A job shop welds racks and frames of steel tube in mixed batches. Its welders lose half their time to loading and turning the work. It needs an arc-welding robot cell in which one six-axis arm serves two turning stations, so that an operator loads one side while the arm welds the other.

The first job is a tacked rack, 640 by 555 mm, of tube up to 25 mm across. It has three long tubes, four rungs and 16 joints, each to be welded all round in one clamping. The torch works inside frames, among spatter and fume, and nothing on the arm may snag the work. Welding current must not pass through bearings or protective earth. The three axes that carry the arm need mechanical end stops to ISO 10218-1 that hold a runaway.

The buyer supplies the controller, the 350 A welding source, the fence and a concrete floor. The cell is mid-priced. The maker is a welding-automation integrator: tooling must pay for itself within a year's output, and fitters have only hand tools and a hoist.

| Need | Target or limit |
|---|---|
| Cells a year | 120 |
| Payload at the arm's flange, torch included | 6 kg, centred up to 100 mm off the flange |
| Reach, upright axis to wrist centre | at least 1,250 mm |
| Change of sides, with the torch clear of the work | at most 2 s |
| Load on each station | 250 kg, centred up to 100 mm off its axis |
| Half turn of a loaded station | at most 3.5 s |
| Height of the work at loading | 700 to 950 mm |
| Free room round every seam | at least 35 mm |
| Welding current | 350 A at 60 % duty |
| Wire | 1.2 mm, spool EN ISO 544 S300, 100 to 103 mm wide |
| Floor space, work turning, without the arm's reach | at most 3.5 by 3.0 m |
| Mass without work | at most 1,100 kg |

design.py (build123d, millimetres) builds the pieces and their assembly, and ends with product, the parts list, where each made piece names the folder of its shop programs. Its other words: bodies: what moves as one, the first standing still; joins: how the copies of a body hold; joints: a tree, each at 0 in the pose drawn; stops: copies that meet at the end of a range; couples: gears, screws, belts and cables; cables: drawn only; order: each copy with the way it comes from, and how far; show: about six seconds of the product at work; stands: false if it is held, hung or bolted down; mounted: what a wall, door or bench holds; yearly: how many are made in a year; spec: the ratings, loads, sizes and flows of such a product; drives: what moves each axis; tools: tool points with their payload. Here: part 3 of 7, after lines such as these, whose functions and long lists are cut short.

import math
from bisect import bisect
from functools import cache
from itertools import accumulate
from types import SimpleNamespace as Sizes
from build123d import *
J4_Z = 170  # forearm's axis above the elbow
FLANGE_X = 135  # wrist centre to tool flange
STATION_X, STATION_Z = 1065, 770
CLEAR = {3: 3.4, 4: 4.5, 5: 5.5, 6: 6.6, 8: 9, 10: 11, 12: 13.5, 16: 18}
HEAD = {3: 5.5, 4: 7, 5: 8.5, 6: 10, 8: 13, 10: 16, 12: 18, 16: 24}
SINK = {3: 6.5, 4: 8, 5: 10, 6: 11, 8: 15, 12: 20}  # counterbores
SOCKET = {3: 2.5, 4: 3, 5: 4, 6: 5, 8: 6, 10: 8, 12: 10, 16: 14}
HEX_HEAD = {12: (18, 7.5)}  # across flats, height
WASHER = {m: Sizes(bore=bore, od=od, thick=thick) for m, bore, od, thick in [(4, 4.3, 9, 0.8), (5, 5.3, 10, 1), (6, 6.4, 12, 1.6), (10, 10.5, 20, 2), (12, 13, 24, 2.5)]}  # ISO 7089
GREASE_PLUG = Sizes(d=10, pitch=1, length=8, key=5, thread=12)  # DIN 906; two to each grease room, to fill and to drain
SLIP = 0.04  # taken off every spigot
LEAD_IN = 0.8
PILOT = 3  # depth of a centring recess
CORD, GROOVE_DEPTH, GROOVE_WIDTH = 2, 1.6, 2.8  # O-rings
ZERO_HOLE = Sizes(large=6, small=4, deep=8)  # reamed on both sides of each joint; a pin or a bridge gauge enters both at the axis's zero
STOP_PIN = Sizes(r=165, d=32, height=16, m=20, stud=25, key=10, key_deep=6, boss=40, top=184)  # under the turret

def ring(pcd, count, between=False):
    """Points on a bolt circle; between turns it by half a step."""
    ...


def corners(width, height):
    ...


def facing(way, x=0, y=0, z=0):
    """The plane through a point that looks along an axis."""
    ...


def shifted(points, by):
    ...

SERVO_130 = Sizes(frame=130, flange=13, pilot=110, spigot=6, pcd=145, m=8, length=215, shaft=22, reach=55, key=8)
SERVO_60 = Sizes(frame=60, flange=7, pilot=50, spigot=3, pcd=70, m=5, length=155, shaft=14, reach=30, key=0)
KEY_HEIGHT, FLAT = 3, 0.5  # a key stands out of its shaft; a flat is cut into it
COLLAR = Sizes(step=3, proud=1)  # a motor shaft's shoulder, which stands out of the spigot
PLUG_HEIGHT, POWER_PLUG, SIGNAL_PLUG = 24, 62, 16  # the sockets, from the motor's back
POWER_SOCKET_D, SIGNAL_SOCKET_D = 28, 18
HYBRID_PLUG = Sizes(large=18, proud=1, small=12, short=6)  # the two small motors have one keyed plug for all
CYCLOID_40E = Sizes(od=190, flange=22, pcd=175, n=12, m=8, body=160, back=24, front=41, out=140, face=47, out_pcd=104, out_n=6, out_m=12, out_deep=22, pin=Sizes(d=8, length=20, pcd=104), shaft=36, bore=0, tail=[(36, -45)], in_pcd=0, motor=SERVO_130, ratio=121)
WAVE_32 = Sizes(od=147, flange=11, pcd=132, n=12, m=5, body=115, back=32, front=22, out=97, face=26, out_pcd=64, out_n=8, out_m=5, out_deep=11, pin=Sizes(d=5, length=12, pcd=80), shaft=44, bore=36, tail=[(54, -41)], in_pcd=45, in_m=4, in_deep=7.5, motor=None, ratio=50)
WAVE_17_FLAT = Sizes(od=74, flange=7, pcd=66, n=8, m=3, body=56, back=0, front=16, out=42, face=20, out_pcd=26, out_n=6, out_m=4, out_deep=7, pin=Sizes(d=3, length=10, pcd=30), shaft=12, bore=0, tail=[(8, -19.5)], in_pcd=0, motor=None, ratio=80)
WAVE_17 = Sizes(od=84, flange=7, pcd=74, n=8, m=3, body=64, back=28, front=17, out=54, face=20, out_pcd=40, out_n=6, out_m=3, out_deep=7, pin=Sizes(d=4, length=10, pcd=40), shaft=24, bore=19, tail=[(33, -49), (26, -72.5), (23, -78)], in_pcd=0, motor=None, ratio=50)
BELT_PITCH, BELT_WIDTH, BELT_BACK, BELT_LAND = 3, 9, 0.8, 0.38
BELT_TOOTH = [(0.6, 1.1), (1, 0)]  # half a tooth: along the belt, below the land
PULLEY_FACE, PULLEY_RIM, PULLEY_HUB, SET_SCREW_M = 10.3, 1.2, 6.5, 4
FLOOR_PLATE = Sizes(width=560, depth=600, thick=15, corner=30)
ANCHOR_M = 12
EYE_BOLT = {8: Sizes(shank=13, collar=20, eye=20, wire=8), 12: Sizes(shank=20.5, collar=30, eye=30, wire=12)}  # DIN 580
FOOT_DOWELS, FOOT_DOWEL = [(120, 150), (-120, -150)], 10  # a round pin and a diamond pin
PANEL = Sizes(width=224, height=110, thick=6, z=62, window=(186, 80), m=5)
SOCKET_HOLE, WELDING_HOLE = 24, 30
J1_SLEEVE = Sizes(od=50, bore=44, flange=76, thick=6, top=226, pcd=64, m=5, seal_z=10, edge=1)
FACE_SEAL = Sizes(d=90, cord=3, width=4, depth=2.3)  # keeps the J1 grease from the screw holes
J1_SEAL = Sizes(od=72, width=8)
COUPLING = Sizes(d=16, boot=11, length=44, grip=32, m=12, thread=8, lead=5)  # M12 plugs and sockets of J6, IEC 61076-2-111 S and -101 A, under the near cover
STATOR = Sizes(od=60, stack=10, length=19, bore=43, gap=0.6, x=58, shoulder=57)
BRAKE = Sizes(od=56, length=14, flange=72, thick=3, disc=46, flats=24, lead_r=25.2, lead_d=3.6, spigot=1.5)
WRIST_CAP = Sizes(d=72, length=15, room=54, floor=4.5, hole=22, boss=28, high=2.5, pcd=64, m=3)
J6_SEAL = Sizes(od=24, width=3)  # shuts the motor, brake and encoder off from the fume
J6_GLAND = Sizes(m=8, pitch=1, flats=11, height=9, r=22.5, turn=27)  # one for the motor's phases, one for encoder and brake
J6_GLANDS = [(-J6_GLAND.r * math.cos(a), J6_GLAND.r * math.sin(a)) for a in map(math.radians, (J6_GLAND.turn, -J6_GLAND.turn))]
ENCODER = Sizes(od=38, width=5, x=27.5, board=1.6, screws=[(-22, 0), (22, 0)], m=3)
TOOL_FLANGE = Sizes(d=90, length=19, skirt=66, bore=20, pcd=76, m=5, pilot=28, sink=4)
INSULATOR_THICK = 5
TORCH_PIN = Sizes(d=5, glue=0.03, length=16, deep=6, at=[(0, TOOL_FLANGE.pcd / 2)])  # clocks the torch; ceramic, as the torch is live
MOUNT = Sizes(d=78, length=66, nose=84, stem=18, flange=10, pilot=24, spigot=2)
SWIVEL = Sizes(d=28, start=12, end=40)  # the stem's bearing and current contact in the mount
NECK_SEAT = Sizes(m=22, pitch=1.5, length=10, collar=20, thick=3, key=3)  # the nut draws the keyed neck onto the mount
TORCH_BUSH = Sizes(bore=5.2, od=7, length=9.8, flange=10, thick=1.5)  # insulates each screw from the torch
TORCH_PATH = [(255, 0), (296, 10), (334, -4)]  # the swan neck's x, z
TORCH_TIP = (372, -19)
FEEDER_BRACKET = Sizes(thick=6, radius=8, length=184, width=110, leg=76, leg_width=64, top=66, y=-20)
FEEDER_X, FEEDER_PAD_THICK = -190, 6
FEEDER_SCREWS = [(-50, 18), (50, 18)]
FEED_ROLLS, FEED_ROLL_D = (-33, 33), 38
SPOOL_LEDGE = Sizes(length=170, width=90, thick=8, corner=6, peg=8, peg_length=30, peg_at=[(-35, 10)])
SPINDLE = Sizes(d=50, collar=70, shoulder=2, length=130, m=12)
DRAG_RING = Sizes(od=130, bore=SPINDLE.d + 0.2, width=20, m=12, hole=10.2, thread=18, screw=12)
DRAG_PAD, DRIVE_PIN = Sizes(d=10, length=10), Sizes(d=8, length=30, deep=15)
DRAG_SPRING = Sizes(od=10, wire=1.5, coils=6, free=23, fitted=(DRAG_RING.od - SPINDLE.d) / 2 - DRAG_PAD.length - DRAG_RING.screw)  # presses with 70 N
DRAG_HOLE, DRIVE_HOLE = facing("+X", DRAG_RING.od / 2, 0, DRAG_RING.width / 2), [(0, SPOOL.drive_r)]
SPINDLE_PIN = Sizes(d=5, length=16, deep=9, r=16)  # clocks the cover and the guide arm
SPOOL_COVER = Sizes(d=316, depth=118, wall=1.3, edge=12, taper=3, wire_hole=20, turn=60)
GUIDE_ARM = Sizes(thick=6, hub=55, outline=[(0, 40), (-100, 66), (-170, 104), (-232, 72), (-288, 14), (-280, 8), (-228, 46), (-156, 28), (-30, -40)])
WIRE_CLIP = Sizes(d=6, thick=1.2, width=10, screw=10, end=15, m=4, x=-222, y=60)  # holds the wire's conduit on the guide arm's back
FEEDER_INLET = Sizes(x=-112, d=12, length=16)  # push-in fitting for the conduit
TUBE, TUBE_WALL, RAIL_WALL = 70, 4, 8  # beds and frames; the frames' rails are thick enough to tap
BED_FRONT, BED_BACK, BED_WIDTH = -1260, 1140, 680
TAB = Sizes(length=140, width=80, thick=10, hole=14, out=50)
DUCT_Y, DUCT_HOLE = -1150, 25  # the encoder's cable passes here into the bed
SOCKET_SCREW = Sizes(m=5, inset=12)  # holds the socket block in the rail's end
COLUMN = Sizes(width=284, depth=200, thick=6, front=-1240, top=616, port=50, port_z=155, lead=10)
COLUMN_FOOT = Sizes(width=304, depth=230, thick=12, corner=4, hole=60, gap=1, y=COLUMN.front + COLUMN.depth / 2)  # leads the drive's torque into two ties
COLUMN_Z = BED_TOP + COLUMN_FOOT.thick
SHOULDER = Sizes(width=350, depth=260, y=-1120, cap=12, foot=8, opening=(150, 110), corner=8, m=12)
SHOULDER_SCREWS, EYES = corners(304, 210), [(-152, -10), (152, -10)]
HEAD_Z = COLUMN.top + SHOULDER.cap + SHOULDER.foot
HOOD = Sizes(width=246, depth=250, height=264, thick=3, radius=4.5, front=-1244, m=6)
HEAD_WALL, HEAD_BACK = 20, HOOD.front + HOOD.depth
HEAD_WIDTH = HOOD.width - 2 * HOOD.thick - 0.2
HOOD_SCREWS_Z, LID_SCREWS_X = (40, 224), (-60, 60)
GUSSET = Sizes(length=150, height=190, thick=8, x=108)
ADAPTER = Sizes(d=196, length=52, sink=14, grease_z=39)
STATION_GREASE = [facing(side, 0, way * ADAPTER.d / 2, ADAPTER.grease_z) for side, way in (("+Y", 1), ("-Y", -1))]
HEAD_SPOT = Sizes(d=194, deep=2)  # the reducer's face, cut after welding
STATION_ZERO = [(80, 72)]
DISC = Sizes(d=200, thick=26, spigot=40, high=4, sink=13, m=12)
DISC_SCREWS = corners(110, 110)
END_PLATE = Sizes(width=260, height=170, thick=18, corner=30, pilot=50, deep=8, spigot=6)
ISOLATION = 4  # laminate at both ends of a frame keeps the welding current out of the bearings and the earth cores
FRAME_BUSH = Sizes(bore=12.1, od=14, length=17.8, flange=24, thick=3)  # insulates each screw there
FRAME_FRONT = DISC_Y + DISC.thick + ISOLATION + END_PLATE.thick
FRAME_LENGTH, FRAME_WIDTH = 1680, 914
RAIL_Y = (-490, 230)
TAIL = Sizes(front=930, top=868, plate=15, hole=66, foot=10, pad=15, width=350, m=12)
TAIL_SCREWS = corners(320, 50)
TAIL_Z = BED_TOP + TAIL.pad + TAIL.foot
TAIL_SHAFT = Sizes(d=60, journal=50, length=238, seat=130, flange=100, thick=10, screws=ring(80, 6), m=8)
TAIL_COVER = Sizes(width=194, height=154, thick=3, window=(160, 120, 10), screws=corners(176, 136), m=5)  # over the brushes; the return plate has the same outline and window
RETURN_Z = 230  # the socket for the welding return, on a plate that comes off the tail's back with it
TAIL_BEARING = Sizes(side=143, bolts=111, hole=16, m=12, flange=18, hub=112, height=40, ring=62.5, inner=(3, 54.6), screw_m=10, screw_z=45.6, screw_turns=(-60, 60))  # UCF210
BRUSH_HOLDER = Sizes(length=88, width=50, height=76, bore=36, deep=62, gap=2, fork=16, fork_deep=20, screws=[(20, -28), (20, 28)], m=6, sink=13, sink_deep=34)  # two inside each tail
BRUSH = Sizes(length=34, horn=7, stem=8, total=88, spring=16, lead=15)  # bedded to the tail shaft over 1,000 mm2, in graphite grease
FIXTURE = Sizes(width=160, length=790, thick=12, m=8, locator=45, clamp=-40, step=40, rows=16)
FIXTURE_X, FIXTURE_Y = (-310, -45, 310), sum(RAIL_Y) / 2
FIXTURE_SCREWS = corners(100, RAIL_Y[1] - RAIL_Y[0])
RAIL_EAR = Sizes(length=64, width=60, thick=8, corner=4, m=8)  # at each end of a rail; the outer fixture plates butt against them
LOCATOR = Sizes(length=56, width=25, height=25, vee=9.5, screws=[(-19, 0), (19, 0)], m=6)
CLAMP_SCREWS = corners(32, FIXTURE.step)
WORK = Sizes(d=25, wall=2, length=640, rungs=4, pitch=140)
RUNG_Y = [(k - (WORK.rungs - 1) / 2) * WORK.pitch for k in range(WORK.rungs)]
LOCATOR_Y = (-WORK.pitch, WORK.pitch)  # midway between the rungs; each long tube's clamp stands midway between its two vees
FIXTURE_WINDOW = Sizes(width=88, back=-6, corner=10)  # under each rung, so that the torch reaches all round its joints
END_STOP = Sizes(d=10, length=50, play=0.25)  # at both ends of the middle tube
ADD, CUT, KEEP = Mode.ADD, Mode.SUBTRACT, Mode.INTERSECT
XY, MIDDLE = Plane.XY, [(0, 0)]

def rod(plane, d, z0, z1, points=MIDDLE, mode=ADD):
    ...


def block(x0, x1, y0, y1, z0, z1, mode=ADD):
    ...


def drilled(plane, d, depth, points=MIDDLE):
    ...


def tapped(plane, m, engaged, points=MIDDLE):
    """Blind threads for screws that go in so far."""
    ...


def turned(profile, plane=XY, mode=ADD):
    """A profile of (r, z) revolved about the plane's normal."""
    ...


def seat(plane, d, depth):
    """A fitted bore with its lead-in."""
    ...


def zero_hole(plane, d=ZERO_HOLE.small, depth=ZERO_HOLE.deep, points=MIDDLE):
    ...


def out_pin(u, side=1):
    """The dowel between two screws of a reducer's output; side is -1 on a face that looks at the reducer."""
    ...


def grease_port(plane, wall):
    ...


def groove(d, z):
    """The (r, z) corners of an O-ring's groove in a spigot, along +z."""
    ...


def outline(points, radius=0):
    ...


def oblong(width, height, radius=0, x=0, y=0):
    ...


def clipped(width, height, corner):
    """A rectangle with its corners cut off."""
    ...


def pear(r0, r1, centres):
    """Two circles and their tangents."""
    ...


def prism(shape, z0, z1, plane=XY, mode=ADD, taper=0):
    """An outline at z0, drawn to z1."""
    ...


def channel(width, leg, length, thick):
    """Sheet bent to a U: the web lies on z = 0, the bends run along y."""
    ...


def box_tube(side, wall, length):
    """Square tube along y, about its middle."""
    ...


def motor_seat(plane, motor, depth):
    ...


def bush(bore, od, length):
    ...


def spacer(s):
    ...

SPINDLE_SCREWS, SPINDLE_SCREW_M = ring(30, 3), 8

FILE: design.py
def make_spool_ledge():
    """Stiffens the bracket's top edge."""
    g = SPOOL_LEDGE
    with BuildPart() as ledge:
        prism(oblong(g.length, g.width, g.corner), 0, g.thick)
        rod(XY, g.peg, 0, g.thick, g.peg_at, CUT)
    return ledge.part


def spindle_profile():
    s, r = SPINDLE, SPINDLE.d / 2
    return [(0, 0), (s.collar / 2, 0), (s.collar / 2, s.shoulder), (r, s.shoulder), (r, s.length - 2), (r - 2, s.length), (0, s.length)]


def make_spindle():
    with BuildPart() as spindle:
        turned(spindle_profile())
        tapped(facing("-Z"), SPINDLE_SCREW_M, 12, SPINDLE_SCREWS)
        tapped(facing("+Z", z=SPINDLE.length), SPINDLE.m, 20)
        drilled(facing("+Z", SPINDLE_PIN.r, 0, SPINDLE.length), SPINDLE_PIN.d, SPINDLE_PIN.deep + 2)
    return spindle.part


def make_drag_ring():
    g = DRAG_RING
    with BuildPart() as drag:
        add(spacer(Sizes(od=g.od, bore=g.bore, length=g.width)))
        drilled(DRAG_HOLE, g.hole, g.od / 2)
        drilled(DRAG_HOLE, g.m, g.thread)
        drilled(XY.offset(g.width), DRIVE_PIN.d, DRIVE_PIN.deep + 2, DRIVE_HOLE)
    return drag.part


def make_drag_pad():
    with BuildPart() as pad:
        rod(XY, DRAG_PAD.d, 0, DRAG_PAD.length)
    return pad.part


def make_drag_spring():
    s = DRAG_SPRING
    return bush(s.od - 2 * s.wire, s.od, s.fitted)


def spool_drum(grow, depth=SPOOL_COVER.depth):
    """The cover's inside, or what lies grow outside it; z = 0 is the inside of its face."""
    c = SPOOL_COVER
    r = c.d / 2 - c.wall + grow / math.cos(math.radians(c.taper))
    slope = math.tan(math.radians(c.taper))
    with BuildPart() as drum:
        turned([(0, -depth), (r + slope * (depth - c.depth / 2), -depth), (r - slope * (c.depth / 2 + grow), grow), (0, grow)])
        fillet(drum.edges().group_by(Axis.Z)[-1], c.edge + grow)
    return drum.part


WIRE_HOLE = facing("+Y", 0, SPOOL_COVER.d / 2 + 4, -28)
COVER_PIN = [(SPINDLE_PIN.r * math.cos(math.radians(SPOOL_COVER.turn)), -SPINDLE_PIN.r * math.sin(math.radians(SPOOL_COVER.turn)))]


def make_spool_cover():
    c = SPOOL_COVER
    with BuildPart() as cover:
        add(spool_drum(c.wall))
        add(spool_drum(0), mode=CUT)
        rod(XY, CLEAR[SPINDLE.m], 0, c.wall, mode=CUT)
        rod(XY, CLEAR[SPINDLE_PIN.d], 0, c.wall, COVER_PIN, CUT)
        drilled(WIRE_HOLE, c.wire_hole, 12)
    return cover.part


CLIP_HOLE = [(WIRE_CLIP.x + WIRE_CLIP.screw, WIRE_CLIP.y)]

def make_guide_arm():
    g = GUIDE_ARM
    with BuildPart() as arm:
        prism(outline(g.outline, 3), 0, g.thick)
        rod(XY, 2 * g.hub, 0, g.thick)
        rod(XY, CLEAR[SPINDLE.m], 0, g.thick, mode=CUT)
        rod(XY, SPINDLE_PIN.d + 0.2, 0, g.thick, [(SPINDLE_PIN.r, 0)], CUT)
        rod(XY, WIRE_CLIP.m, 0, g.thick, CLIP_HOLE, CUT)
    return arm.part


# ================================================================ stations
RAIL_SCREW_FACE = facing("-X", -TUBE / 2, (BED_BACK - BED_FRONT) / 2 - SOCKET_SCREW.inset)


def make_bed_rail():
    with BuildPart() as rail:
        box_tube(TUBE, TUBE_WALL, BED_BACK - BED_FRONT)
        drilled(facing("+X", TUBE / 2, DUCT_Y - (BED_FRONT + BED_BACK) / 2), DUCT_HOLE, TUBE_WALL)
        drilled(RAIL_SCREW_FACE, CLEAR[SOCKET_SCREW.m], TUBE_WALL)
    return rail.part


def make_bed_tie():
    with BuildPart() as tie:
        box_tube(TUBE, TUBE_WALL, BED_WIDTH - 2 * TUBE)
    return tie.part


TAB_HOLE = (TAB.length / 2 - TAB.out / 2, 0)


def make_foot_tab():
    with BuildPart() as tab:
        prism(oblong(TAB.length, TAB.width, 8), 0, TAB.thick)
        rod(XY, TAB.hole, 0, TAB.thick, [TAB_HOLE], CUT)
    return tab.part


def make_column_foot():
    f = COLUMN_FOOT
    with BuildPart() as foot:
        prism(oblong(f.width, f.depth, f.corner), 0, f.thick)
        rod(XY, f.hole, 0, f.thick, [(0, DUCT_Y - f.y)], CUT)
    return foot.part


COLUMN_HEIGHT = COLUMN.top - COLUMN_Z
COLUMN_PORT = (0, (COLUMN_Z + COLUMN.top) / 2 - COLUMN.port_z)


def make_column_shell():
    c = COLUMN
    with BuildPart() as shell:
        channel(c.width, c.depth - c.thick, COLUMN_HEIGHT, c.thick)
        rod(XY, c.port, 0, c.thick, [COLUMN_PORT], CUT)
    return shell.part


def make_column_back():
    c = COLUMN
    with BuildPart() as back:
        prism(oblong(c.width - c.thick, COLUMN_HEIGHT), 0, c.thick)
    return back.part


def shoulder_plate(thick, hole):
    s = SHOULDER
    with BuildPart() as plate:
        prism(oblong(s.width, s.depth, s.corner), 0, thick)
        prism(oblong(*s.opening, 15, y=-35), 0, thick, mode=CUT)
        rod(XY, hole, 0, thick, SHOULDER_SCREWS + EYES, CUT)
    return plate.part


def make_column_cap():
    return shoulder_plate(SHOULDER.cap, SHOULDER.m)


def make_head_foot():
    return shoulder_plate(SHOULDER.foot, CLEAR[SHOULDER.m])


WALL_LOW, WALL_HIGH = HEAD_Z - STATION_Z, HEAD_Z + HOOD.height - STATION_Z
WALL_SIDES = [facing(way, i * HEAD_WIDTH / 2, 0, HEAD_WALL / 2) for way, i in (("+X", 1), ("-X", -1))]
WALL_SIDE_HOLES = [(-WALL_LOW - z, 0) for z in HOOD_SCREWS_Z]
WALL_TOP = facing("-Y", 0, -WALL_HIGH, HEAD_WALL / 2)
WALL_ZEROS = [(way * x, way * y) for x, y in STATION_ZERO for way in (1, -1)]  # the frame level, and turned over


def make_head_wall():
    """The station's axis is z; y points down."""
    unit, inside = CYCLOID_40E, facing("-Z")
    with BuildPart() as wall:
        block(-HEAD_WIDTH / 2, HEAD_WIDTH / 2, -WALL_HIGH, -WALL_LOW, 0, HEAD_WALL)
        drilled(inside, HEAD_SPOT.d, HEAD_SPOT.deep)
        seat(inside.offset(-HEAD_SPOT.deep), unit.body, HEAD_WALL)
        drilled(inside, unit.m, HEAD_WALL, ring(unit.pcd, unit.n, True))
        zero_hole(inside, ZERO_HOLE.large, HEAD_WALL, WALL_ZEROS)
        for side in WALL_SIDES:
            tapped(side, HOOD.m, 9, WALL_SIDE_HOLES)
        tapped(WALL_TOP, HOOD.m, 9, [(x, 0) for x in LID_SCREWS_X])
    return wall.part


def make_gusset():
    g = GUSSET
    with BuildPart() as gusset:
        prism(outline([(0, 0), (g.length, 0), (g.length, 15), (15, g.height), (0, g.height)]), 0, g.thick)
    return gusset.part


HOOD_HOLES = [(HOOD.depth - HEAD_WALL / 2, z) for z in HOOD_SCREWS_Z]
LID_HOLES = [(x, HOOD.depth - HEAD_WALL / 2) for x in LID_SCREWS_X]


def hood_inside():
    """Seen from the side: y and z, from the hood's lower front edge."""
    h = HOOD
    return (oblong(2 * h.depth, 2 * h.height, h.radius, h.depth + h.thick) & oblong(h.depth, h.height, 0, h.depth / 2, h.height / 2)).face()


def make_hood():
    """Front and top; the sides are welded in."""
    h, top = HOOD, HOOD.height + HOOD.thick
    with BuildPart() as hood:
        with BuildSketch(Plane.YZ):
            add(oblong(2 * h.depth, 2 * top, h.radius + h.thick, h.depth))
            add(oblong(h.depth, top, 0, h.depth / 2, top / 2), mode=KEEP)
            add(hood_inside(), mode=CUT)
        extrude(amount=h.width / 2, both=True)
        drilled(XY.offset(top), CLEAR[h.m], h.thick, LID_HOLES)
    return hood.part


def make_hood_side():
    with BuildPart() as side:
        prism(hood_inside(), 0, HOOD.thick)
        rod(XY, CLEAR[HOOD.m], 0, HOOD.thick, HOOD_HOLES, CUT)
    return side.part


def make_motor_adapter():
    """z = 0 lies on the reducer; the motor sits on top."""
    a, unit, top = ADAPTER, CYCLOID_40E, facing("+Z", z=ADAPTER.length)
    with BuildPart() as adapter:
        turned([(0, 0), (a.d / 2, 0), (a.d / 2, a.length - 1), (a.d / 2 - 1, a.length), (0, a.length)])
        seat(facing("-Z"), unit.body, unit.back + 2)
        motor_seat(top, SERVO_130, a.length)
        drilled(top, CLEAR[unit.m], a.length, ring(unit.pcd, unit.n, True))
        drilled(top, SINK[unit.m], a.sink, ring(unit.pcd, unit.n, True))
        for plane in STATION_GREASE:
            grease_port(plane, (a.d - SERVO_130.pilot) / 2)
    return adapter.part


def make_drive_disc():
    d, unit, top = DISC, CYCLOID_40E, facing("+Z", z=DISC.thick)
    r = (d.spigot - 0.1) / 2
    with BuildPart() as disc:
        turned([(0, 0), (d.d / 2, 0), (d.d / 2, d.thick), (r, d.thick), (r, d.thick + d.high - 1), (r - 1, d.thick + d.high), (0, d.thick + d.high)])
        seat(facing("-Z"), unit.out, PILOT)
        drilled(top, unit.pin.d, d.thick, out_pin(unit))
        drilled(top, CLEAR[unit.out_m], d.thick, ring(unit.out_pcd, unit.out_n))
        drilled(top, SINK[unit.out_m], d.sink, ring(unit.out_pcd, unit.out_n))
        drilled(top, d.m, d.thick, DISC_SCREWS)
    return disc.part


def disc_insulator_profile():
    r, top = (END_PLATE.pilot - 0.1) / 2, ISOLATION + END_PLATE.spigot
    return [(0, 0), (DISC.d / 2, 0), (DISC.d / 2, ISOLATION), (r, ISOLATION), (r, top - 1), (r - 1, top), (0, top)]


def make_disc_insulator():
    """It caps the disc's spigot, and centres the end plate."""
    with BuildPart() as disc:
        turned(disc_insulator_profile())
        seat(facing("-Z"), DISC.spigot, DISC.high + 1)
        rod(XY, CLEAR[DISC.m], 0, ISOLATION, DISC_SCREWS, CUT)
    return disc.part


def make_end_plate():
    """z = 0 is welded to the frame; one takes the drive, the other the tail shaft."""
    p, face = END_PLATE, XY.offset(END_PLATE.thick)
    with BuildPart() as plate:
        prism(clipped(p.width, p.height, p.corner), 0, p.thick)
        seat(face, p.pilot, p.deep)
        drilled(face, FRAME_BUSH.od + 0.1, p.thick, DISC_SCREWS)
        tapped(face, TAIL_SHAFT.m, 10, TAIL_SHAFT.screws)
        zero_hole(face, ZERO_HOLE.large, p.thick, STATION_ZERO)
    return plate.part


def mitred_tube(length):
    """Its long side lies at +x."""
    with BuildPart() as tube:
        box_tube(TUBE, TUBE_WALL, length + 2)
        prism(outline([(TUBE / 2 + 1, -length / 2 - 1), (TUBE / 2 + 1, length / 2 + 1), (-TUBE / 2 - 1, length / 2 - TUBE - 1), (-TUBE / 2 - 1, TUBE + 1 - length / 2)]), -TUBE, TUBE, mode=KEEP)
    return tube.part


EAR_FACES = [facing(side, 0, y - FRAME_FRONT - FRAME_LENGTH / 2, way * TUBE / 2) for y in RAIL_Y for side, way in (("+Z", 1), ("-Z", -1))]


def make_frame_side():
    """Tapped in both walls, so that it fits on either side."""
    with BuildPart() as side:
        add(mitred_tube(FRAME_LENGTH))
        for face in EAR_FACES:
            drilled(face, RAIL_EAR.m, TUBE_WALL)
    return side.part


def make_rail_ear():
    e = RAIL_EAR
    with BuildPart() as ear:
        prism(oblong(e.length, e.width, e.corner), 0, e.thick)
        rod(XY, CLEAR[e.m], 0, e.thick, mode=CUT)
    return ear.part


def make_frame_end():
    return mitred_tube(FRAME_WIDTH)


RAIL_HOLES = [(0, -x - dx) for x in FIXTURE_X for dx in sorted({p[0] for p in FIXTURE_SCREWS})]


def make_frame_rail():
    with BuildPart() as rail:
        box_tube(TUBE, RAIL_WALL, FRAME_WIDTH - 2 * TUBE)
        drilled(facing("+Z", z=TUBE / 2), FIXTURE.m, RAIL_WALL, RAIL_HOLES)
    return rail.part


def tail_shaft_profile():
    t, r, pilot, end = TAIL_SHAFT, (TAIL_SHAFT.journal - 0.02) / 2, (END_PLATE.pilot - SLIP) / 2, -END_PLATE.spigot
    return [(0, end), (pilot - 1, end), (pilot, end + 1), (pilot, 0), (t.flange / 2, 0), (t.flange / 2, t.thick), (t.d / 2, t.thick), (t.d / 2, t.length - t.seat), (r, t.length - t.seat), (r, t.length - 1.5), (r - 1.5, t.length), (0, t.length)]


def make_tail_shaft():
    with BuildPart() as shaft:
        turned(tail_shaft_profile())
        rod(XY, CLEAR[TAIL_SHAFT.m], 0, TAIL_SHAFT.thick, TAIL_SHAFT.screws, CUT)
    return shaft.part


TAIL_HEIGHT = TAIL.top - COLUMN.thick - TAIL_Z
TAIL_AXIS = (0, (TAIL_Z + TAIL.top - COLUMN.thick) / 2 - STATION_Z)
TAIL_BOLTS = corners(TAIL_BEARING.bolts, TAIL_BEARING.bolts)
TAIL_WINDOWS = [TAIL_AXIS, (0, TAIL_AXIS[1] + STATION_Z - RETURN_Z)]  # to the brushes, and for the return socket
TAIL_COVER_HOLES = [hole for window in TAIL_WINDOWS for hole in shifted(TAIL_COVER.screws, window)]
BRUSH_X = TAIL_SHAFT.journal / 2 + BRUSH_HOLDER.gap
BRUSH_HOLES = [(way * (BRUSH_X + x), y) for way in (1, -1) for x, y in BRUSH_HOLDER.screws]


def make_tail_shell():
    with BuildPart() as shell:
        channel(COLUMN.width, COLUMN.depth - TAIL.plate, TAIL_HEIGHT, COLUMN.thick)
        for window in TAIL_WINDOWS:
            prism(oblong(*TAIL_COVER.window, *window), 0, COLUMN.thick, mode=CUT)
        rod(XY, TAIL_COVER.m, 0, COLUMN.thick, TAIL_COVER_HOLES, CUT)
    return shell.part


def make_tail_front():
    axis = facing("+Z", *TAIL_AXIS, TAIL.plate)
    with BuildPart() as front:
        prism(oblong(COLUMN.width - COLUMN.thick, TAIL_HEIGHT), 0, TAIL.plate)
        drilled(axis, TAIL.hole, TAIL.plate)
        drilled(axis, TAIL_BEARING.m, TAIL.plate, TAIL_BOLTS)
        tapped(axis, BRUSH_HOLDER.m, 8, BRUSH_HOLES)
    return front.part


def make_tail_cover():
    c = TAIL_COVER
    with BuildPart() as cover:
        prism(oblong(c.width, c.height, 8), 0, c.thick)
        rod(XY, CLEAR[c.m], 0, c.thick, c.screws, CUT)
    return cover.part


def make_return_plate():
    """Nut and lugs are tightened with the plate in the hand; the leads let it come 200 out."""
    c = TAIL_COVER
    with BuildPart() as plate:
        prism(oblong(c.width, c.height, 8), 0, PANEL.thick)
        rod(XY, CLEAR[c.m], 0, PANEL.thick, c.screws, CUT)
        rod(XY, WELDING_HOLE, 0, PANEL.thick, mode=CUT)
    return plate.part


TAIL_INSULATOR = 150


def make_tail_insulator():
    with BuildPart() as plate:
        prism(oblong(TAIL_INSULATOR, TAIL_INSULATOR), 0, ISOLATION)
        rod(XY, TAIL.hole, 0, ISOLATION, mode=CUT)
        rod(XY, CLEAR[TAIL_BEARING.m], 0, ISOLATION, TAIL_BOLTS, CUT)
    return plate.part


def make_tail_lid():
    with BuildPart() as lid:
        prism(oblong(COLUMN.width - COLUMN.thick, COLUMN.depth - COLUMN.thick, 10), 0, COLUMN.thick)
    return lid.part


TAIL_DEPTH = COLUMN.depth + 12


def tail_plate(thick, hole):
    with BuildPart() as plate:
        prism(oblong(TAIL.width, TAIL_DEPTH, 8), 0, thick)
        rod(XY, hole, 0, thick, TAIL_SCREWS, CUT)
    return plate.part


def make_tail_foot():
    return tail_plate(TAIL.foot, CLEAR[TAIL.m])


def make_tail_pad():
    return tail_plate(TAIL.pad, TAIL.m)


def make_brush_holder():
    """x runs away from the tail shaft."""
    h = BRUSH_HOLDER
    with BuildPart() as holder:
        block(0, h.length, -h.height / 2, h.height / 2, 0, h.width)
        drilled(facing("-X", z=h.width / 2), h.bore, h.deep)
        drilled(facing("-X", z=h.width / 2), BRUSH.stem + 1, h.length)
        rod(XY, CLEAR[h.m], 0, h.width, h.screws, CUT)
        drilled(XY.offset(h.width), h.sink, h.sink_deep, h.screws)
        block(h.length - h.fork_deep, h.length, -h.height, h.height, (h.width - h.fork) / 2, (h.width + h.fork) / 2, CUT)  # the lug slides here, and keeps the brush from turning
    return holder.part


def brush_profile():
    r, stem = (BRUSH_HOLDER.bore - 0.2) / 2, BRUSH.stem / 2
    return [(0, -BRUSH.horn), (r, -BRUSH.horn), (r, BRUSH.length), (stem, BRUSH.length), (stem, BRUSH.total - 0.5), (stem - 0.5, BRUSH.total), (0, BRUSH.total)]


BRUSH_BED = facing("+Y", 0, BRUSH_HOLDER.bore / 2, -TAIL_SHAFT.journal / 2)


def make_brush():
    """z = 0 is the crown of its bed."""
    with BuildPart() as brush:
        turned(brush_profile())
        drilled(BRUSH_BED, TAIL_SHAFT.journal, BRUSH_HOLDER.bore)
    return brush.part


SPRING_WIRE, SPRING_COILS, SPRING_FITTED, SPRING_FREE = 2, 9, BRUSH_HOLDER.deep + BRUSH_HOLDER.gap - BRUSH.length, 46  # presses with 105 N


def make_brush_spring():
    return bush(BRUSH.spring - 2 * SPRING_WIRE, BRUSH.spring, SPRING_FITTED)


FIXTURE_GRID = [(FIXTURE.clamp + x, (k - (FIXTURE.rows - 1) / 2) * FIXTURE.step) for x in sorted({p[0] for p in CLAMP_SCREWS}) for k in range(FIXTURE.rows)]
FIXTURE_LOCATOR_HOLES = [(FIXTURE.locator + x, y) for y in LOCATOR_Y for x, _ in LOCATOR.screws]
END_STOP_HOLES = [(FIXTURE.locator, way * ((WORK.length + END_STOP.d) / 2 + END_STOP.play)) for way in (-1, 1)]


def make_fixture_plate():
    f, w = FIXTURE, FIXTURE_WINDOW
    with BuildPart() as plate:
        prism(oblong(f.width, f.length, 6), 0, f.thick)
        for y in RUNG_Y:
            prism(oblong(f.width, w.width, w.corner, w.back + f.width / 2, y), 0, f.thick, mode=CUT)
        rod(XY, END_STOP.d, 0, f.thick, END_STOP_HOLES, CUT)
        rod(XY, CLEAR[f.m], 0, f.thick, FIXTURE_SCREWS, CUT)
        rod(XY, LOCATOR.m, 0, f.thick, FIXTURE_GRID + FIXTURE_LOCATOR_HOLES, CUT)
    return plate.part


def make_locator():
    v = LOCATOR
    with BuildPart() as locator:
        block(-v.length / 2, v.length / 2, -v.width / 2, v.width / 2, 0, v.height)
        prism(outline([(0, v.height - v.vee), (v.vee, v.height), (-v.vee, v.height)]), -v.width, v.width, Plane.XZ, CUT)
        rod(XY, CLEAR[v.m], 0, v.height, v.screws, CUT)
    return locator.part


# ================================================================ bought parts
@cache
def make_cap_screw(m, length):
    """ISO 4762, class 12.9; every screw of the arm and the heads goes in with thread locker."""
    with BuildPart() as screw:
        turned([(0, -length), (0.39 * m, -length), (m / 2, 0.12 * m - length), (m / 2, 0), (HEAD[m] / 2, 0), (HEAD[m] / 2, 0.9 * m), (HEAD[m] / 2 - 0.1 * m, m), (0, m)])
        with BuildSketch(XY.offset(m)):
            RegularPolygon(SOCKET[m] / 2, 6, major_radius=False)
        extrude(amount=-0.55 * m, mode=CUT)
    return screw.part


@cache
def make_hex_bolt(m, length):
    """ISO 4017"""
    flats, height = HEX_HEAD[m]
    with BuildPart() as bolt:
        turned([(0, -length), (m / 2 - 0.6, -length), (m / 2, 0.6 - length), (m / 2, 0), (0, 0)])
        with BuildSketch():
            RegularPolygon(flats / 2, 6, major_radius=False)
        extrude(amount=height)
    return bolt.part


@cache
def make_set_screw(m, length):
    """ISO 4026"""
    with BuildPart() as screw:
        turned([(0, -length), (0.39 * m, -length), (m / 2, 0.11 * m - length), (m / 2, 0), (0, 0)])
        with BuildSketch():
            RegularPolygon(m / 4, 6, major_radius=False)
        extrude(amount=-0.39 * length, mode=CUT)
    return screw.part


def make_grease_plug(p=GREASE_PLUG):
    """Its taper thread is drawn as it binds."""
    with BuildPart() as plug:
        turned([(0, -p.length), (p.d / 2 - 0.7, -p.length), (p.d / 2 - 0.1, 0.6 - p.length), (p.d / 2, -0.6), (p.d / 2 - 0.5, 0), (0, 0)])
        with BuildSketch():
            RegularPolygon(p.key / 2, 6, major_radius=False)
        extrude(amount=-p.length / 2, mode=CUT)
    return plug.part


DOWEL_LENGTH = 30
DIAMOND_SHANK = Sizes(tight=0.02, lead=2)  # p6


def make_dowel(d, length):
    with BuildPart() as pin:
        turned([(0, 0), (d / 2 - 0.6, 0), (d / 2, 0.6), (d / 2, length - 0.6), (d / 2 - 0.6, length), (0, length)])
    return pin.part


def make_diamond_pin(d=FOOT_DOWEL, length=DOWEL_LENGTH, play=0):
    """Its upper half bears only across x, so the distance to the round pin or the pilot may stray."""
    r = d / 2
    with BuildPart() as pin:
        add(make_dowel(d - play, length))
        rod(XY, d + DIAMOND_SHANK.tight, DIAMOND_SHANK.lead, length / 2)
        for way in (1, -1):
            prism(outline([(way * 0.25 * r, r), (way * 0.8 * r, 0), (way * 0.25 * r, -r), (way * 2 * r, -r), (way * 2 * r, r)]), length / 2, length, mode=CUT)
    return pin.part


def make_output_dowel(u):
    return make_diamond_pin(u.pin.d, u.pin.length, SLIP)


def make_stop_pin():
    """A steel pin in a polyurethane jacket; z = 0 is its shoulder."""
    p = STOP_PIN
    with BuildPart() as pin:
        turned([(0, -p.stud), (p.m / 2 - 1, -p.stud), (p.m / 2, 1 - p.stud), (p.m / 2, 0), (p.d / 2, 0), (p.d / 2, p.height - 1), (p.d / 2 - 1, p.height), (0, p.height)])
        with BuildSketch(XY.offset(p.height)):
            RegularPolygon(p.key / 2, 6, major_radius=False)
        extrude(amount=-p.key_deep, mode=CUT)
    return pin.part


def make_buffer(b):
    """Polyurethane between a steel plate and a hardened cap; z = 0 lies on its seat."""
    r, waist = b.d / 2, b.d / 2 - 0.5
    with BuildPart() as buffer:
        turned([(0, -b.stud), (b.m / 2 - 1, -b.stud), (b.m / 2, 1 - b.stud), (b.m / 2, 0), (r, 0), (r, b.plate), (waist, b.plate), (waist, b.length - b.cap), (r, b.length - b.cap), (r, b.length), (0, b.length)])
    return buffer.part


@cache
def make_washer(m):
    return bush(WASHER[m].bore, WASHER[m].od, WASHER[m].thick)


def make_anchor(top=FLOOR_PLATE.thick):
    """What stands above the floor: stud, washer and nut; top is the thickness that it holds down."""
    with BuildPart() as anchor:
        turned([(0, 0), (ANCHOR_M / 2, 0), (ANCHOR_M / 2, top), (12, top), (12, top + 2.5), (ANCHOR_M / 2, top + 2.5), (ANCHOR_M / 2, top + 39), (ANCHOR_M / 2 - 1, top + 40), (0, top + 40)])
        with BuildSketch(XY.offset(top + 2.5)):
            RegularPolygon(9, 6, major_radius=False)
        extrude(amount=10.8)
    return anchor.part


def make_eye_bolt(m):
    e = EYE_BOLT[m]
    with BuildPart() as eye:
        turned([(0, -e.shank), (m / 2 - 1, -e.shank), (m / 2, 1 - e.shank), (m / 2, 0), (e.collar / 2, 0), (e.collar / 2, m / 3), (e.collar / 3, e.collar / 3), (0, e.collar / 3)])
        with Locations(Plane.XZ.location * Pos(0, e.eye / 2 + e.wire + 0.5)):
            Torus((e.eye + e.wire) / 2, e.wire / 2)
    return eye.part


def make_o_ring(spigot):
    with BuildPart() as o_ring:
        Torus((spigot - SLIP) / 2 - GROOVE_DEPTH + CORD / 2, CORD / 2)
    return o_ring.part


def make_face_seal():
    with BuildPart() as o_ring:
        Torus(FACE_SEAL.d / 2, FACE_SEAL.cord / 2)
    return o_ring.part


def servo_inside(s):
    """(r, z) of the rotor: encoder disc, brake disc, magnets, shaft."""
    r, core, back = (s.shaft - 0.01) / 2, 0.27 * s.frame, -s.length
    return [(0, back + 6), (0.2 * s.frame, back + 6), (0.2 * s.frame, back + 9), (r, back + 9), (r, back + 0.28 * s.length), (core, back + 0.28 * s.length), (core, back + 0.32 * s.length), (r, back + 0.32 * s.length),
            (r, back + 0.42 * s.length), (core, back + 0.42 * s.length), (core, -s.flange - 8), (r, -s.flange - 8)]


def make_servo_case(s):
    half, cap, pilot = s.frame / 2, 0.2 * s.length, s.pilot - SLIP
    with BuildPart() as case:
        prism(clipped(s.frame, s.frame, 0.06 * s.frame), -s.flange, 0)
        prism(clipped(s.frame, s.frame, 0.12 * s.frame), cap - s.length, -s.flange)
        rod(XY, HEAD[s.m] + 3, -s.length, -s.flange, ring(s.pcd, 4, True), CUT)
        for x, y in ring(s.pcd + HEAD[s.m], 4, True):
            rod(XY, HEAD[s.m] + 6, -s.length, -s.flange, [(x + math.copysign(1, x), y + math.copysign(1, y))], CUT)
        for offset in (-0.18 * s.frame, 0, 0.18 * s.frame):  # cooling grooves
            for x, y in ((offset, half), (offset, -half), (-half, offset)):
                block(x - s.frame / 50, x + s.frame / 50, y - s.frame / 50, y + s.frame / 50, 0.42 * s.length - s.length, -s.flange - 4, CUT)
        turned([(0, -s.length), (0.38 * s.frame, -s.length), (0.42 * s.frame, 3 - s.length), (0.42 * s.frame, cap - s.length), (0, cap - s.length)])
        turned([(0, 0), (pilot / 2, 0), *(groove(pilot, s.spigot / 2) if s.key else []), (pilot / 2, s.spigot - 0.5), (pilot / 2 - 0.5, s.spigot), (0, s.spigot)])
        drilled(XY, CLEAR[s.m], s.flange, ring(s.pcd, 4, True))
        if s.key:  # sockets for power with brake, and for the encoder
            for z, d in ((POWER_PLUG, POWER_SOCKET_D), (SIGNAL_PLUG, SIGNAL_SOCKET_D)):
                rod(facing("+X", z=z - s.length), d, 0.35 * s.frame, half + PLUG_HEIGHT)
        elif s is SERVO_60:
            rod(facing("+Y", z=SIGNAL_PLUG - s.length), HYBRID_PLUG.large, 0.35 * s.frame, half + HYBRID_PLUG.proud)
        else:
            rod(XY, HYBRID_PLUG.small, -s.length - HYBRID_PLUG.short, -s.length)
        turned([(r + 0.1 * (r > 0), z + 0.1 * (1 if k in (2, 3, 6, 7, 10, 11) else -1)) for k, (r, z) in enumerate(servo_inside(s))] + [(s.shaft / 2 + 0.095, s.spigot), (0, s.spigot)], mode=CUT)
        rod(XY, s.shaft + 2 * COLLAR.step + 0.4, -0.2, s.spigot, mode=CUT)
    return case.part


def make_servo_rotor(s):
    r = (s.shaft - 0.01) / 2
    with BuildPart() as rotor:
        turned(servo_inside(s) + [(r, s.reach - 0.5), (r - 0.5, s.reach), (0, s.reach)])
        rod(XY, s.shaft + 2 * COLLAR.step, 0, s.spigot + COLLAR.proud)
        if s.key:
            block(0, s.shaft / 2 + KEY_HEIGHT, 0.02 - s.key / 2, s.key / 2 - 0.02, s.spigot + 6, s.reach - 2)
        else:
            block(s.shaft / 2 - FLAT, s.shaft, -r, r, s.spigot + 2, s.reach, CUT)
    return rotor.part


def make_motor_plug(p):
    """z = 0 lies on the motor's socket."""
    r, neck = p.d / 2, p.lead / 2 + 5
    with BuildPart() as plug:
        turned([(p.socket / 2, -p.grip), (r, -p.grip), (r, 6), (r - 2, 6), (r - 2, p.height - 20), (neck, p.height - 12), (neck, p.height), (0, p.height), (0, 0), (p.socket / 2, 0)])
        prism(oblong(2 * neck, p.d - 4, 2), p.height - 10, p.height)  # cable clamp
    return plug.part


def reducer_levels(u):
    """Inside a reducer: the back of its output, and the two shoulders of its main bearing."""
    low = 1.5 - u.back
    return low, low + 0.3 * (u.front - low), low + 0.55 * (u.front - low)


def make_reducer_case(u):
    low, a, b = reducer_levels(u)
    r, room, hole, rib = (u.body - SLIP) / 2, u.out / 2 + 0.1, u.shaft / 2 + 0.3, u.out / 2 - 2
    back = [(r - 0.8, -u.back), (r, 0.8 - u.back), *(groove(2 * r, -u.back / 2) if u.m >= 6 else []), (r, 0)] if u.back else []
    with BuildPart() as case:
        turned([(hole, -u.back), *back, (u.od / 2, 0), (u.od / 2, u.flange), (r, u.flange), (r, u.front - 0.5), (r - 0.5, u.front), (room, u.front), (room, b), (rib, b), (rib, a), (room, a), (room, low), (hole, low)])
        rod(XY, CLEAR[u.m], 0, u.flange, ring(u.pcd, u.n, True), CUT)
    return case.part


def out_holes(u):
    return ring(u.out_pcd, u.out_n, u is WAVE_32)


def make_reducer_output(u):
    low, a, b = reducer_levels(u)
    r, waist, hole = (u.out - SLIP) / 2, u.out / 2 - 2.1, u.shaft / 2 + 0.1
    end = [(hole, u.face)] if u.bore else [(0, u.face), (0, u.face - 8), (hole, u.face - 8)]
    with BuildPart() as output:
        turned([(hole + 3, low + 0.1), (r, low + 0.1), (r, a - 0.05), (waist, a - 0.05), (waist, b + 0.05), (r, b + 0.05), (r, u.face - 0.5), (r - 0.5, u.face), *end, (hole, low + 3), (hole + 3, low + 3)])
        drilled(XY.offset(u.face), u.out_m, u.out_deep, out_holes(u))
        drilled(XY.offset(u.face), u.pin.d, u.pin.length / 2, out_pin(u))
    return output.part


def make_reducer_input(u):
    low, r = reducer_levels(u)[0], u.shaft / 2
    top = u.face - (0.5 if u.bore else 8.5)
    tail, z = [], -u.back - 0.5
    for d, end in u.tail:
        tail, z = tail + [((d - SLIP / 2) / 2, z), ((d - SLIP / 2) / 2, end + 0.6), (d / 2 - 0.6, end)], end
    with BuildPart() as shaft:
        turned([(u.bore / 2, top), (r, top), (r, low + 2.9), (r + 2.9, low + 2.9), (r + 2.9, low + 0.1), (r, low + 0.1), (r, -u.back - 0.5), *tail, (u.bore / 2, z)])
        if u.in_pcd:
            drilled(facing("-Z", z=z), u.in_m, u.in_deep, ring(u.in_pcd, 6))
        if u.motor:
            rod(XY, u.motor.shaft, z, z + u.motor.reach - 4, mode=CUT)
            block(0, u.motor.shaft / 2 + KEY_HEIGHT + 0.3, -u.motor.key / 2, u.motor.key / 2, z, z + u.motor.reach - 4, CUT)
        if u is WAVE_17_FLAT:
            block(u.tail[0][0] / 2 - FLAT, 9, -5, 5, z, -1, CUT)
        if u is WAVE_17:  # flats for the brake's disc, and for the encoder's set screw
            for way in (1, -1):
                block(way * BRAKE.flats / 2, way * 15, -15, 15, z, u.tail[0][1] - 8, CUT)
            block(-9, 9, u.tail[2][0] / 2 - FLAT, 15, z, u.tail[1][1], CUT)
    return shaft.part


def belt_point(b, s, h):
    """The point that lies s along the loop from the top of the small pulley, and h outside the pitch line."""
    r1, r2 = (n * BELT_PITCH / math.tau for n in (b.small, b.large))
    a = math.asin((r1 - r2) / b.centres)
    run = b.centres * math.cos(a)
    if s < run:
        return (r1 + h) * math.sin(a) + s * math.cos(a), (r1 + h) * math.cos(a) - s * math.sin(a)
    if (s := s - run) < r2 * (math.pi - 2 * a):
        return b.centres + (r2 + h) * math.cos(t := math.pi / 2 - a - s / r2), (r2 + h) * math.sin(t)
    if (s := s - r2 * (math.pi - 2 * a)) < run:
        return b.centres + (r2 + h) * math.sin(a) - s * math.cos(a), -(r2 + h) * math.cos(a) - s * math.sin(a)
    return (r1 + h) * math.cos(t := a - math.pi / 2 - (s - run) / r1), (r1 + h) * math.sin(t)


def make_belt(b):
    """The small pulley turns about z, the large one on +x."""
    tooth = [(-u, d) for u, d in BELT_TOOTH[::-1]] + BELT_TOOTH
    inside = [belt_point(b, (k + 0.5) * BELT_PITCH + u, -BELT_LAND - d) for k in range(b.teeth) for u, d in tooth]
    with BuildPart() as belt:
        prism(pear(*(n * BELT_PITCH / math.tau + BELT_BACK for n in (b.small, b.large)), b.centres), -BELT_WIDTH / 2, BELT_WIDTH / 2)
        prism(Face(Wire.make_polygon(inside[::-1])), -BELT_WIDTH / 2, BELT_WIDTH / 2, mode=CUT)
    return belt.part


def pulley_hub(bore):
    return bore + 2 * (SET_SCREW_M + 1)


def make_pulley(b, large, bore, neck=0):
    """The set screw lies on +x; below z = 0 the hub runs on by neck, to the shaft's shoulder."""
    teeth, centre = (b.large, b.centres) if large else (b.small, 0)
    r, top = teeth * BELT_PITCH / math.tau - BELT_LAND, PULLEY_HUB + 2 * PULLEY_RIM + PULLEY_FACE
    x, y = max((belt_point(b, (k + 0.5) * BELT_PITCH, 0) for k in range(b.teeth)), key=lambda p: p[0] if large else -p[0])
    first = math.atan2(y, x - centre)
    gap = [(-1.1 / r, r), (-0.75 / r, r - 1.3), (0.75 / r, r - 1.3), (1.1 / r, r)]
    with BuildPart() as pulley:
        rod(XY, pulley_hub(bore), -neck, PULLEY_HUB)
        for z in (PULLEY_HUB, top - PULLEY_RIM):
            rod(XY, 2 * r + 4.5, z, z + PULLEY_RIM)
        prism(Face(Wire.make_polygon([(q * math.cos(t), q * math.sin(t)) for k in range(teeth) for a, q in gap for t in [first + k * math.tau / teeth + a]])), PULLEY_HUB + PULLEY_RIM, top - PULLEY_RIM)
        seat(facing("-Z", z=-neck), bore, neck + top)
        rod(facing("+X", z=PULLEY_HUB / 2), SET_SCREW_M, 0, pulley_hub(bore), mode=CUT)
    return pulley.part


def make_bearing_ring(b, outer):
    middle, w = (b.bore + b.od) / 4, b.width
    race = [(middle, 0), (middle, 0.3 * w), (middle + 1.5, 0.3 * w), (middle + 1.5, 0.7 * w), (middle, 0.7 * w), (middle, w)]
    with BuildPart() as bearing:
        if outer:
            turned([(b.od / 2 - 0.5, w), (b.od / 2, w - 0.5), (b.od / 2, 0.5), (b.od / 2 - 0.5, 0), *[(r + 0.05, z + dz) for (r, z), dz in zip(race, (0, -0.05, -0.05, 0.05, 0.05, 0))]])
        else:
            turned([(b.bore / 2 + 0.5, w), (b.bore / 2, w - 0.5), (b.bore / 2, 0.5), (b.bore / 2 + 0.5, 0), *race])
    return bearing.part


def make_shaft_seal():
    r, out, w = J1_SLEEVE.od / 2 - 0.2, J1_SEAL.od / 2, J1_SEAL.width
    with BuildPart() as seal:
        turned([(out, 0), (out, w), (r + 1.5, w), (r + 1.5, 3), (r, 2), (r + 1.5, 0.5), (r + 3, 0.5), (r + 3, w - 1.5), (out - 2, w - 1.5), (out - 2, 0)])
    return seal.part


def make_j6_seal():
    r, out, w = MOUNT.stem / 2 - 0.25, J6_SEAL.od / 2, J6_SEAL.width
    with BuildPart() as seal:
        turned([(out, 0), (out, w), (r + 0.8, w), (r, w - 1), (r + 0.8, w - 2), (r + 0.8, 0)])
    return seal.part


def make_stator():
    s = STATOR
    tall = (s.length - s.stack) / 2
    with BuildPart() as stator:
        turned([(s.bore / 2, 0), (s.bore / 2 + 1.3, 0), (s.bore / 2 + 1.3, -tall), (s.od / 2 - 1.8, -tall), (s.od / 2 - 1.8, 0), (s.od / 2 - 0.02, 0), (s.od / 2 - 0.02, s.stack), (s.od / 2 - 1.8, s.stack), (s.od / 2 - 1.8, s.stack + tall), (s.bore / 2 + 1.3, s.stack + tall), (s.bore / 2 + 1.3, s.stack), (s.bore / 2, s.stack)])
        with PolarLocations(s.bore / 2, 18):  # slot mouths
            Box(2.4, 1.2, s.stack, align=(Align.CENTER, Align.CENTER, Align.MIN), mode=CUT)
    return stator.part


def make_rotor_ring():
    s = STATOR
    with BuildPart() as rotor:
        rod(XY, s.bore - 2 * s.gap, -2, s.stack + 2)
        rod(XY, WAVE_17.tail[0][0] + 0.02, -2, s.stack + 2, mode=CUT)
        with PolarLocations(s.bore / 2 - s.gap, 20):  # between the magnets
            Box(4, 0.5, 3 * s.stack, mode=CUT)
    return rotor.part


def make_brake_body():
    """z = 0 lies on the wrist's back; the magnet reaches into its bore, along -z."""
    b, hole, pilot = BRAKE, WAVE_17.tail[1][0] / 2 + 1.5, (WRIST_CAP.room - SLIP) / 2
    with BuildPart() as brake:
        turned([(hole, b.thick), (b.flange / 2, b.thick), (b.flange / 2, 0), (b.od / 2 + 0.45, 0), (b.od / 2 + 0.45, -3), (b.od / 2, -3), (b.od / 2, -b.length), (hole, -b.length), (hole, -5.1), (b.disc / 2 + 1, -5.1), (b.disc / 2 + 1, -1.9), (hole, -1.9)])
        rod(XY, CLEAR[WRIST_CAP.m], 0, b.thick, ring(WRIST_CAP.pcd, 4, True), CUT)
        turned([(pilot - 1.5, b.thick), (pilot, b.thick), (pilot, b.thick + b.spigot), (pilot - 1.5, b.thick + b.spigot)])  # centres the wrist cap
        prism(Rot(0, 0, -J6_GLAND.turn) * oblong(2 * b.lead_d, b.lead_d, 0, b.lead_r + b.lead_d / 2), -b.length, b.thick + b.spigot, mode=CUT)  # way for the stator's lead
    return brake.part


def make_brake_disc():
    with BuildPart() as disc:
        rod(XY, BRAKE.disc, -5, -2)
        with BuildSketch(XY.offset(-5)):
            Circle(WAVE_17.tail[1][0] / 2)
            Rectangle(BRAKE.flats + 0.04, 40, mode=KEEP)
        extrude(amount=3, mode=CUT)
    return disc.part

ENCODER_SCREW = facing("+Y", 0, ENCODER.od / 2, ENCODER.width / 2)


def make_encoder_ring():
    with BuildPart() as hub:
        add(bush(WAVE_17.tail[2][0], ENCODER.od, ENCODER.width))
        rod(ENCODER_SCREW, ENCODER.m, 0, -ENCODER.od / 2, mode=CUT)
    return hub.part


def make_encoder_reader():
    """Ring board on the floor of the wrist cap. The signal lead ends on it; the motor's cores pass it in a notch, 3 clear."""
    with BuildPart() as reader:
        rod(XY, WRIST_CAP.room - 1, -ENCODER.board, 0)
        drilled(XY, WRIST_CAP.hole + 2, ENCODER.board)
        drilled(XY, COUPLING.lead + 6, ENCODER.board, J6_GLANDS[:1])
        drilled(XY, COUPLING.lead, ENCODER.board, J6_GLANDS[1:])
        drilled(XY, CLEAR[ENCODER.m], ENCODER.board, ENCODER.screws)
        block(-4, 4, -21, -14, -ENCODER.board - 2, -ENCODER.board)
    return reader.part


def make_j6_gland():
    """z = 0 lies on the wrist cap."""
    g, floor = J6_GLAND, WRIST_CAP.floor
    with BuildPart() as gland:
        with BuildSketch():
            RegularPolygon(g.flats / 2, 6, major_radius=False)
        extrude(amount=g.height - 2)
        turned([(0, -floor), (g.m / 2, -floor), (g.m / 2, 0), (g.flats / 2 - 0.5, 0), (g.flats / 2 - 0.5, g.height - 2), (COUPLING.lead / 2 + 1, g.height), (0, g.height)])
        rod(XY, COUPLING.lead, -floor, g.height, mode=CUT)
    return gland.part


def make_coupling_plug():
    """Moulded onto its lead, which leaves along +z."""
    c = COUPLING
    with BuildPart() as plug:
        turned([(0, -c.thread), (c.m / 2, -c.thread), (c.m / 2, 0), (c.d / 2, 0), (c.d / 2, 12), (c.d / 2 - 1, 12), (c.d / 2 - 1, c.grip), (c.boot / 2, c.length), (0, c.length)])
    return plug.part


def make_coupling_socket():
    """Moulded onto its lead, which leaves along -z."""
    c = COUPLING
    with BuildPart() as socket:
        turned([(0, -c.length), (c.boot / 2, -c.length), (c.d / 2, -c.grip), (c.d / 2, 0), (0, 0)])
        drilled(XY, c.m, c.thread + 1)
    return socket.part


TORCH_X = FLANGE_X + INSULATOR_THICK
STEM_END = 14  # the torch's stem ends this far before the wrist centre


def make_torch_mount():
    """Collision mount; it turns without end on the stem."""
    m, n = MOUNT, NECK_SEAT
    with BuildPart() as mount:
        turned([(3, -m.spigot), ((m.pilot - 0.1) / 2, -m.spigot), ((m.pilot - 0.1) / 2, 0), (TOOL_FLANGE.d / 2 - 1, 0), (TOOL_FLANGE.d / 2 - 1, m.flange), (m.d / 2 - 6, m.flange), (m.d / 2 - 6, 26), (m.d / 2, 30), (m.d / 2, m.length - 6), (m.d / 2 - 8, m.length), (24, m.length), (19, m.nose), (n.m / 2, m.nose), (n.m / 2, m.nose + n.length), (8, m.nose + n.length), (8, m.length), (3, m.length)])
        block(-n.collar / 2, n.collar / 2, -n.key / 2, n.key / 2, m.length, m.nose + n.length, CUT)
        rod(XY, m.stem + 0.1, -m.spigot, SWIVEL.start, mode=CUT)
        rod(XY, SWIVEL.d + 0.1, SWIVEL.start - 0.05, SWIVEL.end + 0.05, mode=CUT)
        rod(XY, TORCH_PIN.d, 0, TORCH_PIN.deep, TORCH_PIN.at, CUT)
        rod(XY, TORCH_BUSH.od + 0.1, 0, m.flange, ring(TOOL_FLANGE.pcd, 4, True), CUT)
        rod(XY, TORCH_BUSH.flange + 1, m.flange, m.length, ring(TOOL_FLANGE.pcd, 4, True), CUT)
    return mount.part


def make_torch_swivel():
    """The insulated stem takes the torch cable through the hollow wrist, and stays with the cable while J6 turns."""
    s, r, end = SWIVEL, (MOUNT.stem - 0.1) / 2, STEM_END - TORCH_X
    with BuildPart() as stem:
        turned([(3, end), (r - LEAD_IN, end), (r, end + LEAD_IN), (r, s.start), (s.d / 2, s.start), (s.d / 2, s.end), (3, s.end)])
    return stem.part


def make_insulating_bush(b):
    with BuildPart() as piece:
        turned([(b.bore / 2, -b.length), (b.od / 2, -b.length), (b.od / 2, 0), (b.flange / 2, 0), (b.flange / 2, b.thick), (b.bore / 2, b.thick)])
    return piece.part


def make_torch_nut():
    n = NECK_SEAT
    with BuildPart() as nut:
        turned([(n.m / 2, n.pitch), (14, n.pitch), (14, 18), (11, 28), (8.1, 28), (8.1, n.length + n.thick), (n.m / 2, n.length + n.thick)])
    return nut.part


def make_torch_neck():
    """In the wrist's coordinates: swan neck, gas nozzle and contact tip."""
    (x0, z0), (x1, z1), (x2, z2) = TORCH_PATH
    n, collar = NECK_SEAT, TORCH_X + MOUNT.nose + NECK_SEAT.length
    way = Vector(TORCH_TIP[0] - x2, 0, TORCH_TIP[1] - z2).normalized()
    with BuildPart() as neck:
        with BuildLine():
            Spline((x0, 0, z0), (x1, 0, z1), (x2, 0, z2), tangents=[(1, 0, 0), way])
        with BuildSketch(facing("+X", x0)):
            Circle(8)
            Circle(3, mode=CUT)
        sweep()
        turned([(3, TORCH_X + MOUNT.length), (8, TORCH_X + MOUNT.length), (8, x0), (3, x0)], facing("+X"))
        turned([(7, collar), (n.collar / 2, collar), (n.collar / 2, collar + n.thick), (7, collar + n.thick)], facing("+X"))
        block(collar - n.length, collar, 7, n.collar / 2 - 0.5, 0.02 - n.key / 2, n.key / 2 - 0.02)
        turned([(3, 0), (10, 0), (10, 18), (8, 30), (6.5, 30), (6.5, 8), (3.5, 8), (2.5, 29), (0.7, 29), (0.7, 4), (3, 4)], Plane((x2, 0, z2), (0, 1, 0), way))
    return neck.part


FEED_Z = J4_Z - FEEDER_BRACKET.top  # the wire, above the bracket
FEEDER_KNOBS, FEEDER_MOTOR_SCREWS = (-68, 66), [(32, -50), (52, -50)]
DRIVE_ROLL = facing("+Y", FEED_ROLLS[0], 0, FEED_Z - FEED_ROLL_D / 2)


def make_feeder_body():
    """Four-roll feeder; z = 0 lies on its bracket, the wire runs along +x at y = 0."""
    side, r = facing("+Y"), FEED_ROLL_D / 2
    with BuildPart() as feeder:
        prism(oblong(140, 54, 4, 0, 3), 0, FEEDER_PAD_THICK)
        prism(outline([(-66, 4), (66, 4), (76, 40), (76, 128), (60, 140), (-62, 140), (-78, 128), (-78, 40)], 6), 8, 22, Plane.XZ)
        rod(side, FEED_ROLL_D - 0.4, -9, 9, [(x, -z) for x in FEED_ROLLS for z in (FEED_Z - r, FEED_Z + r)][1:])
        rod(side, 14, 9, 16, [(x, -z) for x in FEED_ROLLS for z in (FEED_Z - r, FEED_Z + r)][1:])
        rod(side, 44, -9, 6, [(0, -50)])  # centre gear
        rod(side, 16, 6, 12, [(0, -50)])
        for way, x in zip((-1, 1), FEEDER_KNOBS):
            prism(outline([(way * 4, 124), (way * 22, 144), (way * 76, 142), (way * 76, 132), (way * 52, 131), (way * 44, 112), (way * 22, 112)], 3), -13, -9, Plane.XZ)  # pressure arm
            block(x - 8, x + 8, -9, 10, 130, 142)
            rod(XY, 6, 112, 160, [(x, 0)])
            rod(facing("+X", z=FEED_Z), 16, way * 56, way * 78)
            block(way * 58, way * 76, -9, 0, FEED_Z - 12, FEED_Z + 12)
        rod(facing("+X", z=FEED_Z), 9, FEEDER_INLET.x, -78)  # inlet guide
        rod(facing("+X", FEEDER_INLET.x, 0, FEED_Z), FEEDER_INLET.d, 0, FEEDER_INLET.length)
        drilled(facing("-X", FEEDER_INLET.x, 0, FEED_Z), WIRE_CLIP.d, FEEDER_INLET.length - 2)
        turned([(0, 76), (20, 76), (20, 112), (24, 112), (24, 128), (15, 134), (0, 134)], facing("+X", z=FEED_Z))  # torch connector
        block(74, 102, -14, 16, 12, FEED_Z - 12)  # current lug and gas valve
        rod(side, 26, 16, 34, [(88, -36), (88, -70)])
        rod(facing("+X", z=FEED_Z), 3, FEEDER_INLET.x, 134, mode=CUT)
        rod(XY, CLEAR[6], 0, FEEDER_PAD_THICK, FEEDER_SCREWS, CUT)
        rod(side, CLEAR[5], -22, -8, FEEDER_MOTOR_SCREWS, CUT)
        turned([(0, -19.1), (8.1, -19.1), (8.1, -14.9), (5.05, -14.9), (5.05, -8), (0, -8)], DRIVE_ROLL, CUT)
    return feeder.part


def make_feed_roll():
    r = FEED_ROLL_D / 2 - 0.2
    with BuildPart() as roll:
        turned([(0, -19), (8, -19), (8, -15), (5, -15), (5, -7.5), (r, -7.5), (r, -0.8), (r - 0.8, 0), (r, 0.8), (r, 8.5), (0, 8.5)])
    return roll.part


FEEDER_MOTOR = facing("+X", 0, -50, 92)
